Our die bonder customers need a fixed stand that presents two opened 2 inch waffle packs of bare chips to the pick nozzle. Today they prop packs on blocks and lose the taught positions. The packs are 50.8 mm square and 4 mm thick, and their undersides must sit 116 mm above the machine plate, within 0.2 mm. That plate has self-locking M5 threads, 11 mm deep, on an 18.75 mm grid. Different holes are free on each machine, so give a choice. We have 125 mm of width and 60 mm of depth between neighbours, and 600 g for the stand without packs.

Operators wear gloves, load one-handed from the front, and must be able to move the stand without tools. They'll teach positions again after a move. A pack may shift 0.5 mm sideways at most, and its rows must lie within 1.5 degrees of the grid. Both packs together should be level within 0.15 mm. The nozzle presses with up to 10 N anywhere on a pack, which mustn't sink more than 0.02 mm. A 20 N nudge mustn't move the stand. Nothing may stand more than 1 mm above the packs or rub over open chips, and a camera looks down under bright light, so avoid glare. The stand's body must be earthed to the machine plate through 1 ohm or less. It lives in clean room air at 18 to 28 C and gets wiped with isopropanol. Leave room for a 20 mm square of rating text.

We'll make about 100 a year. We're a normal precision equipment shop: lathes, machining centres, grinding, sheet metal, laser cutting and some printing, with outside finishers, foundries, moulders and the usual hardware catalogues.

**Design reasoning**

**What the pick point demands**

The nozzle load is small, but it lands off centre. With two packs side by side, the outer edge of a nest is about 53 mm from the middle, so 10 N there gives 530 N mm of bending. The 0.02 mm limit makes this a stiffness problem. A 20 N nudge at the top, about 120 mm up, gives 2,400 N mm at the machine plate.

Packs one behind the other need over 101 mm of depth, and I have 60. They go side by side.

**Holding packs without touching the chips**

A spring clip would hold a pack firmly, but it moves and rubs beside open chips. A ledge on all four sides would stop forward movement, but the pack could no longer slide in from the front. I choose an open front with a rear ledge, two side ledges and a centre divider. Weight and friction keep the pack in place.

Each nest is 51.1 mm wide, 0.3 mm more than the pack. The ledges are 4 mm high, level with the pack's top. The widths add up as 2.4 + 51.1 + 3 + 51.1 + 2.4 = 110 mm, and the depth as 51.1 + 2.9 = 54 mm. A 20 mm wide round cut-out in each front edge lets a gloved finger get under the pack.

**One column between the mounting holes**

A solid pedestal of 94.5 x 38.5 x 90 mm would weigh 327 cm³ x 2.7 = 880 g, over the limit by itself. Two posts would have to match in length and would stand among the mounting holes. One central column avoids both problems.

Milling the whole stand from one block means starting with 110 x 54 x 120 mm, or 1.9 kg, to keep about 0.44 kg. I split it into a foot, a column and a nest plate. Their heights of 15, 90 and 11 mm add up to 116 mm.

All three are aluminium 6061-T6. Steel would take them to about 1.3 kg. Acetal is more than twenty times less stiff and can't carry the earth path.

**Fixing by hand on the grid**

The foot has eight 5.2 mm holes: two rows of four on the 18.75 mm grid, leaving out the middle pair that the column covers. Two bought DIN 464 M5 x 25 brass thumb screws hold it. With a 15 mm foot they reach 10 mm into the machine plate, two diameters, and stop short of the 11 mm thread depth.

About 0.4 N m by finger gives 0.4 / (0.22 x 0.005) = 360 N a screw, if the self-locking thread takes none of it. I put one on each side of the column, diagonally and 59 mm apart. At an assumed friction of 0.15 each screw point resists 54 N. A 20 N nudge at the far end of the nest plate puts about 20 x 92.5 / 56.25 = 33 N on the nearer one.

**Getting the screw past the column**

An inner hole is 21 mm from the column's axis. The screw's 10 mm shoulder therefore leaves room for a radius of just under 16 mm, and a 30 mm column clears it by about 1 mm. The 20 mm knob would still hit a round column, so I mill two flats 10 mm apart. They leave 3.75 mm beside the knob.

The flats run from 6 to 41 mm above the foot. A screw lifted 25 mm to clear the foot has its knob top at 36.5 mm, so it can then leave sideways. The 6 mm collar below the flats passes under the knob, which starts at 7.5 mm, and gives the lower dowels something to enter.

The flats cost stiffness in the direction the packs load it. The web's second moment is about 2,400 mm⁴, so 10 N at the outer edge tilts it 530 x 35 / (69,000 x 2,400) = 0.00011 rad. That lowers the edge by 0.006 mm. With the round part and the plate added, I expect less than 0.01 mm.

**Keeping the rows square**

Screws alone don't locate well enough. M4 screws in 4.5 mm holes 20 mm apart allow 0.5 / 20 = 1.4 degrees each way, almost the whole limit before the mounting holes add theirs.

Each joint therefore gets two 3 mm dowels 22 mm apart, pressed into the piece below. Above, one enters a 3.02 mm hole and the other a 3.04 mm wide slot, which absorbs spacing error. The play is 0.03 / 22, or 0.08 degree each way per joint.

**Joint screws that stay out of the way**

Two M3 x 16 countersunk screws hold the nest plate, with their heads 0.45 mm below the nest floor. The divider is opened 6.4 mm over each, and packs pass over the heads without rocking. They enter the column by 5.45 mm.

Two M4 x 20 cap screws come up through the foot, with their heads 0.4 mm inside its underside, and enter the column by 9.4 mm. The different threads mean the column fits only one way up. At 0.8 N m an M3 pulls about 0.8 / (0.2 x 0.003) = 1,300 N, which keeps the joint shut under these loads.

**Black for the camera, bare for the earth**

Black anodising cuts glare, but it insulates. The joint threads, screw seats, dowel seats and the foot's underside are masked. The stainless screws then link all three bodies, and the foot's bare underside earths them to the machine plate.

**Making 100 a year**

No die or mould pays at this volume.

- The nest plate and foot are milled from flat bar, each in two set-ups. Both nest floors and all ledges are cut from one zero. The side ledges and divider stop 3.1 mm short of the rear ledge, so a 3 mm cutter runs out there and leaves no corner radius for a pack to ride on.
- The column is turned from bar and faced to length, then its flats are milled and its ends drilled, tapped and reamed. Its ends are held parallel within 0.015 mm.
- The rating label is laser cut from silver self-adhesive polyester film. It sits on a column flat, below the nest plate.
- Thumb screws, joint screws and dowels are catalogue parts.

**Order of assembly**

1. Press two dowels into the foot, leaving 3 mm proud.
2. Set the column on them and fit the M4 screws from below, with thread lock, to 1.5 N m.
3. Press two dowels into the column, lay on the nest plate and fit the M3 screws, with thread lock, to 0.8 N m.
4. Measure level, squareness and earth resistance.
5. Stick on the label and drop in the thumb screws.

**Check against the brief**

- **Room:** met, 110 x 54 mm in 125 x 60; the knobs stay under the nest plate.
- **Pack level:** met. It is 116 mm, and the three height tolerances add up to 0.10 mm. Expansion over 10 C adds 116 x 0.000023 x 10 = 0.03 mm. Tilt adds up to 0.05 mm at an outer edge, so the worst is 0.18 mm against a limit of 0.2.
- **Mass:** met, about 0.49 kg of the 0.6 allowed: 0.44 of aluminium, 0.04 of thumb screws and 0.01 of small hardware.
- **Side play:** met for 50.8 mm packs. One pushed flat against the rear ledge has 0.3 mm nominal and 0.4 mm with both walls at their limits. A loose one can also turn, so the side ledges and divider are 48 mm long: its rear edge can move 0.4 + 2 x 0.4 x 3 / 48 = 0.45 mm, where 34 mm ledges would allow about 0.8 mm and miss the 0.5 mm limit. A pack 0.05 mm under size would use up what is left, so the packs' tolerance must still be checked.
- **Level:** met. Over both packs the foot adds 0.024 mm, the column 0.015 x 105 / 30 = 0.053 and the plate 0.02, about 0.10 mm in all, below the 0.15 limit, if the faces are flat; every stand is measured.
- **Squareness:** met by calculation only if the packs are no smaller than 50.8 mm and the two machine plate threads used are no more than 0.1 mm out of place relative to each other, which must still be checked. I estimate 0.41 degree inside the stand at worst, and a loose pack can turn another 0.4 / 48 = 0.48 degree. The thumb screws have at most 0.45 mm of play in the 5.2 mm mounting holes, whose positions add 0.05 mm. With the screws at least 56 mm apart that is 0.5 / 56 = 0.51 degree, for 1.40 in total. The 0.1 degree left is the 0.1 mm for the threads, and the screws don't bind within it. Common 5.5 mm holes would bring the total to 1.7, and 34 mm ledges as well to 1.9.
- **Sinking under 10 N:** met by calculation, under 0.01 mm; to be confirmed on the first stand.
- **20 N nudge:** to be tested, because the friction and the finger torque are assumed, and the self-locking threads use up part or all of that torque. Resisting 33 N takes 33 / 0.15 = 220 N of clamping, or 0.24 N m, so they may use up 0.16 N m at most. Their locking torque must be asked of the buyer before release.
- **Earth, 1 ohm:** to be tested on every stand, since thread lock sits in the path.
- **Height above packs:** met, the ledges are level with them. Nothing moves or rubs over the chips.
- **Glare:** to be tested. The surfaces are black, but a strip of each upper screw head, about 3 mm wide, shows between the packs.
- **Loading and moving by hand:** to be tested with gloves. No tools are needed if fingers can overcome the threads' locking torque, but an inner knob has only 3.75 mm beside the column and the finger cut-outs are 10 mm deep. The thumb screws come right out and can be dropped.
- **Choice of holes:** met, with two limits. Neighbouring holes can't both be used, because 20 mm knobs don't fit at 18.75 mm spacing. To keep the rows square, one screw must go in an end hole and the other across the column from it, which leaves 12 pairs.
- **Rating text:** met, the label is 27.5 x 28 mm.
- **Clean room and wiping:** met for the metal surfaces, polyester film and open nest corners. The label's print isn't specified yet and must resist isopropanol.

The pick height can't be adjusted. Three more points stay open until the buyer answers. A knock can slide a pack forward; if that isn't allowed, the nests need a front stop. The black nest floors don't earth the packs themselves; if they must, the floors need a bare contact. If loose thumb screws aren't allowed, they need a retainer.

design.py (build123d, millimetres) builds the pieces and their assembly, and ends with product, the parts list, where each made piece names the folder of its shop programs. Its other words: bodies: what moves as one, the first standing still; joins: how the copies of a body hold; joints: a tree, each at 0 in the pose drawn; stops: copies that meet at the end of a range; order: each copy with the way it comes from, and how far; show: about six seconds of the product at work; stands: false if it is held, hung or bolted down; mounted: what a wall, door or bench holds; comes_out: pulls right out; hosted: borne by the machine named in part_of; part_of: the larger machine; carries: the load of its use; yearly: how many are made in a year; spec: the ratings, loads, sizes and flows of such a product; tolerances: datums, sizes and fits that matter, by piece.

FILE: design.py
"""Pedestal holder for two 2 inch waffle packs."""
from build123d import *


# Nest plate
PLATE_L, PLATE_W, PLATE_T = 110, 54, 11
PACK, PACK_PLAY = 50.8, 0.3  # standard 2 inch waffle pack
NEST = PACK + PACK_PLAY
LEDGE_H, LEDGE_L, DIVIDER_W = 4, 48, 3  # long ledges keep a loose pack from turning
FINGER_R = 10
NEST_X = (DIVIDER_W + NEST) / 2
FRONT_Y = -PLATE_W / 2
SIDE_LEDGE_W = (PLATE_L - DIVIDER_W) / 2 - NEST

# Upper joint: DIN 7991 M3 x 16 in sunk 90 degree seats, tightened to 0.8 N m
UPPER_D, UPPER_PITCH, UPPER_L = 3, 0.5, 16
UPPER_HEAD_D, UPPER_HEAD_H, UPPER_KEY, UPPER_SOCKET = 6, 1.7, 2, 1.2
UPPER_CLEAR_D, SEAT_D, HEAD_SINK = 3.4, 6.3, 0.45
SEAT_APEX = HEAD_SINK + UPPER_HEAD_H + UPPER_D / 2
SEAT_RIM = SEAT_APEX - UPPER_HEAD_D / 2
DIVIDER_GAP = 6.4
JOINT_Y = 10
JOINT_HOLES = [(0, -JOINT_Y), (0, JOINT_Y)]

# Lower joint: ISO 4762 M4 x 20 in counterbores, tightened to 1.5 N m
LOWER_D, LOWER_PITCH, LOWER_L = 4, 0.7, 20
LOWER_HEAD_D, LOWER_HEAD_H, LOWER_KEY, LOWER_SOCKET = 7, 4, 3, 2.2
LOWER_CLEAR_D, CBORE_D, CBORE_H = 4.5, 8, 4.4

# Two ISO 2338 m6 dowels in each joint square the nests to the foot's grid
PIN_D, PIN_L, PIN_CHAMFER, PIN_PROUD = 3, 8, 0.3, 3
PIN_X = 11
PIN_HOLES = [(-PIN_X, 0), (PIN_X, 0)]
PRESS_D, PRESS_DEPTH = 2.98, 7  # pressed into the piece below
SLIP_D, SLOT_W, SLOT_L, SLIP_DEPTH = 3.02, 3.04, 4, 4.5  # a hole and a slot in the piece above

# Column
COLUMN_D, COLUMN_H = 30, 90
WEB_T, COLLAR_H, FLAT_H = 10, 6, 35
UPPER_TAP, UPPER_DRILL = 8.5, 10  # depths of the tap, with 3 pitches of lead, and of the core hole
LOWER_TAP, LOWER_DRILL = 13, 15.5  # the same at the foot end

# Foot
FOOT_L, FOOT_W, FOOT_T, FOOT_CHAMFER = 94.5, 38.5, 15, 3
GRID, MOUNT_D = 18.75, 5.2  # close on the M5 thumb screws, to keep the rows square to the machine plate
MOUNT_HOLES = [(i * GRID, j * GRID / 2) for i in (-2, -1, 1, 2) for j in (-1, 1)]

# Thumb screw: DIN 464 M5 x 25
KNOB_D, KNOB_H = 20, 4
KNOB_CHAMFER = 0.3  # both rims
KNURL_TEETH, KNURL_DEPTH = 126, 0.2  # straight knurl of 0.5 pitch
SHOULDER_D, SHOULDER_H = 10, 7.5
THUMB_D, THUMB_PITCH, THUMB_L, TIP_CHAMFER = 5, 0.8, 25, 0.6  # shank
RELIEF_D, RELIEF_W = 3.9, 2  # thread relief

# Rating label
LABEL_H, LABEL_R, LABEL_RISE = 28, 2, 5
LABEL_W = 27.5
LABEL_T = 0.1  # film thickness

# Levels: the thumb screws reach below the foot, into the machine plate
FOOT_Z = THUMB_L - FOOT_T
COLUMN_Z = FOOT_Z + FOOT_T
PLATE_Z = COLUMN_Z + COLUMN_H
FLOOR_Z = PLATE_Z + PLATE_T
LABEL_Z = COLUMN_Z + COLLAR_H + LABEL_RISE + LABEL_H / 2
THUMB_AT = {"front": (2 * GRID, -GRID / 2, COLUMN_Z), "rear": (-GRID, GRID / 2, COLUMN_Z)}

UP = (Align.CENTER, Align.CENTER, Align.MIN)
DOWN = (Align.CENTER, Align.CENTER, Align.MAX)


def hole_and_slot():
    """Room for a pair of dowels in an underside; the slot takes up any error in their spacing."""
    with BuildPart(mode=Mode.PRIVATE) as room:
        with BuildSketch():
            with Locations(PIN_HOLES[0]):
                Circle(SLIP_D / 2)
            with Locations(PIN_HOLES[1]):
                SlotOverall(SLOT_L, SLOT_W)
        extrude(amount=SLIP_DEPTH)
    return room.part


def make_nest_plate():
    rearward = (Align.CENTER, Align.MIN)
    with BuildPart() as plate:
        with BuildSketch():
            Rectangle(PLATE_L, PLATE_W)
            with Locations((-NEST_X, FRONT_Y), (NEST_X, FRONT_Y)):
                Circle(FINGER_R, mode=Mode.SUBTRACT)
        extrude(amount=PLATE_T)
        # Rear ledge, divider and side ledges; the divider is open over each screw
        with BuildSketch(Plane.XY.offset(PLATE_T)):
            with Locations((0, FRONT_Y + NEST)):
                Rectangle(PLATE_L, PLATE_W - NEST, align=rearward)
            with Locations((0, FRONT_Y)):
                Rectangle(DIVIDER_W, LEDGE_L, align=rearward)
                with GridLocations(PLATE_L - SIDE_LEDGE_W, 0, 2, 1):
                    Rectangle(SIDE_LEDGE_W, LEDGE_L, align=rearward)
            with Locations(*JOINT_HOLES):
                Rectangle(DIVIDER_GAP, DIVIDER_GAP, mode=Mode.SUBTRACT)
        extrude(amount=LEDGE_H)
        # Sunk seats keep the screw heads under the packs
        with Locations((0, 0, PLATE_T - SEAT_RIM)), Locations(*JOINT_HOLES):
            Cylinder(SEAT_D / 2, SEAT_RIM, align=UP, mode=Mode.SUBTRACT)
            CounterSinkHole(UPPER_CLEAR_D / 2, UPPER_HEAD_D / 2, counter_sink_angle=90)
        add(hole_and_slot(), mode=Mode.SUBTRACT)
    return plate.part


def make_column():
    with BuildPart() as column:
        Cylinder(COLUMN_D / 2, COLUMN_H, align=UP)
        # Two opposite flats
        with BuildSketch(Plane.XY.offset(COLLAR_H)):
            with GridLocations(WEB_T + COLUMN_D, 0, 2, 1):
                Rectangle(COLUMN_D, COLUMN_D)
        extrude(amount=FLAT_H, mode=Mode.SUBTRACT)
        # M3 above and M4 below, so it fits one way up only
        with Locations(Plane.XY.offset(COLUMN_H)), Locations(*JOINT_HOLES):
            CounterBoreHole((UPPER_D - UPPER_PITCH) / 2, UPPER_D / 2, UPPER_TAP, UPPER_DRILL)
        with Locations(Rot(180, 0, 0)), Locations(*JOINT_HOLES):
            CounterBoreHole((LOWER_D - LOWER_PITCH) / 2, LOWER_D / 2, LOWER_TAP, LOWER_DRILL)
        with Locations((0, 0, COLUMN_H)), Locations(*PIN_HOLES):
            Hole(PRESS_D / 2, PRESS_DEPTH)
        add(hole_and_slot(), mode=Mode.SUBTRACT)
    return column.part


def make_foot():
    with BuildPart() as foot:
        Box(FOOT_L, FOOT_W, FOOT_T, align=UP)
        chamfer(foot.edges().group_by(Axis.Z)[-1], FOOT_CHAMFER)
        with Locations(*MOUNT_HOLES):
            Hole(MOUNT_D / 2)
        # The column's screws are sunk in the underside
        with Locations(Rot(180, 0, 0)), Locations(*JOINT_HOLES):
            CounterBoreHole(LOWER_CLEAR_D / 2, CBORE_D / 2, CBORE_H)
        with Locations((0, 0, FOOT_T)), Locations(*PIN_HOLES):
            Hole(PRESS_D / 2, PRESS_DEPTH)
    return foot.part


def make_thumb_screw():
    with BuildPart() as screw:
        Cylinder(THUMB_D / 2, THUMB_L, align=DOWN)
        chamfer(screw.edges().sort_by(Axis.Z)[0], TIP_CHAMFER)
        with BuildSketch():
            Circle(THUMB_D / 2)
            Circle(RELIEF_D / 2, mode=Mode.SUBTRACT)
        extrude(amount=-RELIEF_W, mode=Mode.SUBTRACT)
        Cylinder(SHOULDER_D / 2, SHOULDER_H, align=UP)
        # Knurled head
        with BuildSketch(Plane.XY.offset(SHOULDER_H)):
            Circle(KNOB_D / 2)
        extrude(amount=KNOB_H)
        chamfer(screw.edges().sort_by(SortBy.LENGTH)[-2:], KNOB_CHAMFER)
        with BuildSketch(Plane.XY.offset(SHOULDER_H)):
            with PolarLocations(KNOB_D / 2, KNURL_TEETH):
                RegularPolygon(KNURL_DEPTH, 4)
        extrude(amount=KNOB_H, mode=Mode.SUBTRACT)
    return screw.part


def make_dowel_pin():
    with BuildPart() as pin:
        Cylinder(PIN_D / 2, PIN_L, align=UP)
        chamfer(pin.edges().filter_by(GeomType.CIRCLE), PIN_CHAMFER)
    return pin.part


def make_label():
    with BuildPart() as label:
        with BuildSketch():
            RectangleRounded(LABEL_W, LABEL_H, LABEL_R)
        extrude(amount=LABEL_T)
    return label.part


def make_upper_screw():
    with BuildPart() as screw:
        with BuildSketch(Plane.XZ):
            shank, head = UPPER_D / 2, UPPER_HEAD_D / 2
            Polygon((0, 0), (0, -UPPER_L), (shank, -UPPER_L), (shank, -UPPER_HEAD_H),
                    (head, head - shank - UPPER_HEAD_H), (head, 0), align=None)
        revolve(axis=Axis.Z)
        with BuildSketch():
            RegularPolygon(UPPER_KEY / 2, 6, major_radius=False, rotation=30)
        extrude(amount=-UPPER_SOCKET, mode=Mode.SUBTRACT)
    return screw.part


def make_lower_screw():
    with BuildPart() as screw:
        Cylinder(LOWER_HEAD_D / 2, LOWER_HEAD_H, align=UP)
        Cylinder(LOWER_D / 2, LOWER_L, align=DOWN)
        with BuildSketch(Plane.XY.offset(LOWER_HEAD_H)):
            RegularPolygon(LOWER_KEY / 2, 6, major_radius=False)
        extrude(amount=-LOWER_SOCKET, mode=Mode.SUBTRACT)
    return screw.part


if __name__ == "__main__":
    thumb, upper, lower, pin = make_thumb_screw(), make_upper_screw(), make_lower_screw(), make_dowel_pin()
    assembly = Compound(children=[
        Location((0, 0, FOOT_Z)) * make_foot(),  # Foot-1
        Location((0, 0, COLUMN_Z)) * make_column(),  # Column-1
        Location((0, 0, PLATE_Z)) * make_nest_plate(),  # Nest plate-1
        Location((WEB_T / 2, 0, LABEL_Z), (90, 90, 0)) * make_label(),  # Label-1
        *[Location(at) * thumb for at in THUMB_AT.values()],  # Thumb screw
        *[Location((x, y, FLOOR_Z - HEAD_SINK)) * upper for x, y in JOINT_HOLES],  # Upper screw, thread lock
        *[Location((x, y, FOOT_Z + CBORE_H), (180, 0, 0)) * lower for x, y in JOINT_HOLES],  # Lower screw, thread lock
        *[Location((x, y, z + PIN_PROUD - PIN_L)) * pin for z in (COLUMN_Z, PLATE_Z) for x, y in PIN_HOLES],  # Dowel pin
    ])

# Threads, screw seats and the foot's underside stay bare, to earth the three bodies to the machine
ALUMINIUM = {"material": "aluminium 6061-T6", "finish": "black anodised"}
STAINLESS = {"material": "stainless steel 304", "finish": "stainless steel"}
RELEASE = 360 * FOOT_Z / THUMB_PITCH  # turn that frees a thumb screw from the machine plate


def press_bands(top):
    return [{"at": [x, y, top - 2], "size": "H7", "position": 0.02} for x, y in PIN_HOLES]


SLIP_BANDS = [{"at": [-PIN_X, 0, 2], "size": "H7", "position": 0.02},
              *[{"at": [PIN_X, side * SLOT_W / 2, 2], "place": 0.015} for side in (-1, 1)]]

product = {
    "name": "Waffle pack support holder",
    "yearly": 100,
    "part_of": "die bonder",
    "stands": False,
    "mounted": ["Foot-1"],
    "pieces": {
        "Foot": {"folder": "foot", **ALUMINIUM, "bare_faces": ["underside", "counterbores", "dowel holes"]},
        "Column": {"folder": "column", **ALUMINIUM, "bare_faces": ["threads", "dowel holes and slot"]},
        "Nest plate": {"folder": "nest_plate", **ALUMINIUM, "bare_faces": ["countersinks", "dowel hole and slot"]},
        # Silver metallised polyester with its own adhesive
        "Label": {"folder": "label", "material": "PET", "finish": "#dcdcdc plastic"},
        "Thumb screw": {
            "bought": f"DIN 464 M{THUMB_D}x{THUMB_L} knurled thumb screw, brass",
            "material": "brass C360", "finish": "brass",
            "threads": [{"male": True, "d": THUMB_D, "pitch": THUMB_PITCH,
                         "from": [0, 0, -RELIEF_W], "to": [0, 0, -THUMB_L]}]},
        "Upper screw, thread lock": {
            "bought": f"DIN 7991 M{UPPER_D}x{UPPER_L} countersunk socket screw, A2", **STAINLESS,
            "threads": [{"male": True, "d": UPPER_D, "pitch": UPPER_PITCH,
                         "from": [0, 0, -UPPER_HEAD_H], "to": [0, 0, -UPPER_L]}]},
        "Lower screw, thread lock": {"bought": f"ISO4762 M{LOWER_D}x{LOWER_L}", **STAINLESS},
        "Dowel pin": {"bought": f"ISO2338 {PIN_D}x{PIN_L}", **STAINLESS},
    },
    "bodies": {"frame": ["Foot-1"], "front screw": ["Thumb screw-1"], "rear screw": ["Thumb screw-2"]},
    "joins": [["Dowel pin-1", "Foot-1", "press"], ["Dowel pin-2", "Foot-1", "press"],
              ["Dowel pin-3", "Column-1", "press"], ["Dowel pin-4", "Column-1", "press"],
              ["Label-1", "Column-1", "glue"]],  # self-adhesive
    # The thumb screws pass freely through the foot; the machine plate's self-locking threads hold them
    "joints": [{"name": side, "type": "screw", "on": "frame", "moves": f"{side} screw", "at": at,
                "axis": [0, 0, 1], "pitch": THUMB_PITCH, "range": [0, RELEASE],
                "hosted": True, "comes_out": True} for side, at in THUMB_AT.items()],
    "stops": [{"joint": "front", "at": 0, "between": ["Thumb screw-1", "Foot-1"]},
              {"joint": "rear", "at": 0, "between": ["Thumb screw-2", "Foot-1"]}],
    "order": [
        {"put": ["Foot-1"]},
        {"put": ["Dowel pin-1", "Dowel pin-2"], "from": [0, 0, 1], "travel": 15},
        {"put": ["Column-1"], "from": [0, 0, 1], "travel": 20},
        {"put": ["Lower screw, thread lock-1", "Lower screw, thread lock-2"], "from": [0, 0, -1], "travel": 30},
        {"put": ["Dowel pin-3", "Dowel pin-4"], "from": [0, 0, 1], "travel": 15},
        {"put": ["Nest plate-1"], "from": [0, 0, 1], "travel": 20},
        {"put": ["Upper screw, thread lock-1", "Upper screw, thread lock-2"], "from": [0, 0, 1], "travel": 25},
        {"put": ["Label-1"], "from": [1, 0, 0], "travel": 55},
        # Dropped through the foot; their last 10 mm are screwed in on the machine
        {"put": ["Thumb screw-1"], "path": [[0, 0, 30], [0, -40, 0]]},
        {"put": ["Thumb screw-2"], "path": [[0, 0, 27], [0, 40, 0]]},
    ],
    "show": [{"move": {"front": RELEASE}, "seconds": 1.5}, {"move": {"rear": RELEASE}, "seconds": 1.5},
             {"move": {"rear": 0}, "seconds": 1.5}, {"move": {"front": 0}, "seconds": 1.5}],
    "carries": [{"on": ["Nest plate-1"], "newtons": 10}],
    # The three heights add up to the pick level, and their parallelism keeps the floors level;
    # the dowel seats square the nests to the foot; the ledges set the packs' play
    "tolerances": {
        "Foot": {"general": "ISO 2768-mK", "datums": [[0, 0, 0], [0, -FOOT_W / 2, 5], [FOOT_L / 2, 0, 5]],
                 "features": [{"at": [0, 0, FOOT_T], "place": 0.03, "parallel": 0.02}, *press_bands(FOOT_T),
                              *[{"at": [x, y, FOOT_T / 2], "size": "H11", "position": 0.05} for x, y in MOUNT_HOLES]]},
        "Column": {"general": "ISO 2768-mK", "datums": [[0, 0, 0], [WEB_T / 2, 0, COLLAR_H + 5]],
                   "features": [{"at": [0, 0, COLUMN_H], "place": 0.04, "parallel": 0.015},
                                *press_bands(COLUMN_H), *SLIP_BANDS,
                                *[{"at": [x, y, z], "position": 0.05}
                                  for z in (2, COLUMN_H - 2) for x, y in JOINT_HOLES]]},
        "Nest plate": {"general": "ISO 2768-mK", "datums": [[0, 0, 0], [0, PLATE_W / 2, 5], [PLATE_L / 2, 0, 5]],
                       "features": [{"at": [NEST_X, 0, PLATE_T], "place": 0.03, "parallel": 0.02, "ra": 1.6},
                                    *SLIP_BANDS, *[{"at": [x, y, 2], "position": 0.05} for x, y in JOINT_HOLES],
                                    *[{"at": [x + wall, FRONT_Y + 5, PLATE_T + LEDGE_H / 2], "place": 0.05}
                                      for x in (-NEST_X, NEST_X) for wall in (-NEST / 2, NEST / 2)]]},
    },
    "spec": {
        "size": [PLATE_L, PLATE_W, FLOOR_Z + LEDGE_H],  # with the thumb screws' tips
        "grams": 490,
        "range_c": [18, 28],
        # Limits checked on each assembled holder
        "level_mm": 0.1,  # both nest floors against the foot's underside
        "square_deg": 0.5,  # rear ledge against the foot's long side
        "earth_ohms": 1,  # from each upper screw's head to the foot's underside
        "mates": [*[["Nest plate-1", f"waffle nest {PACK}", [x, FRONT_Y + NEST / 2, FLOOR_Z], [0, 0, 1]]
                    for x in (-NEST_X, NEST_X)],
                  ["Foot-1", f"holes {GRID}"],  # two such squares, one each side of the column
                  ["Thumb screw-1", "M5"], ["Thumb screw-2", "M5"]],
        "loads": [{"on": "Nest plate-1", "newtons": 10, "way": [0, 0, -1], "at": [NEST_X, 0, FLOOR_Z]}],
    },
}
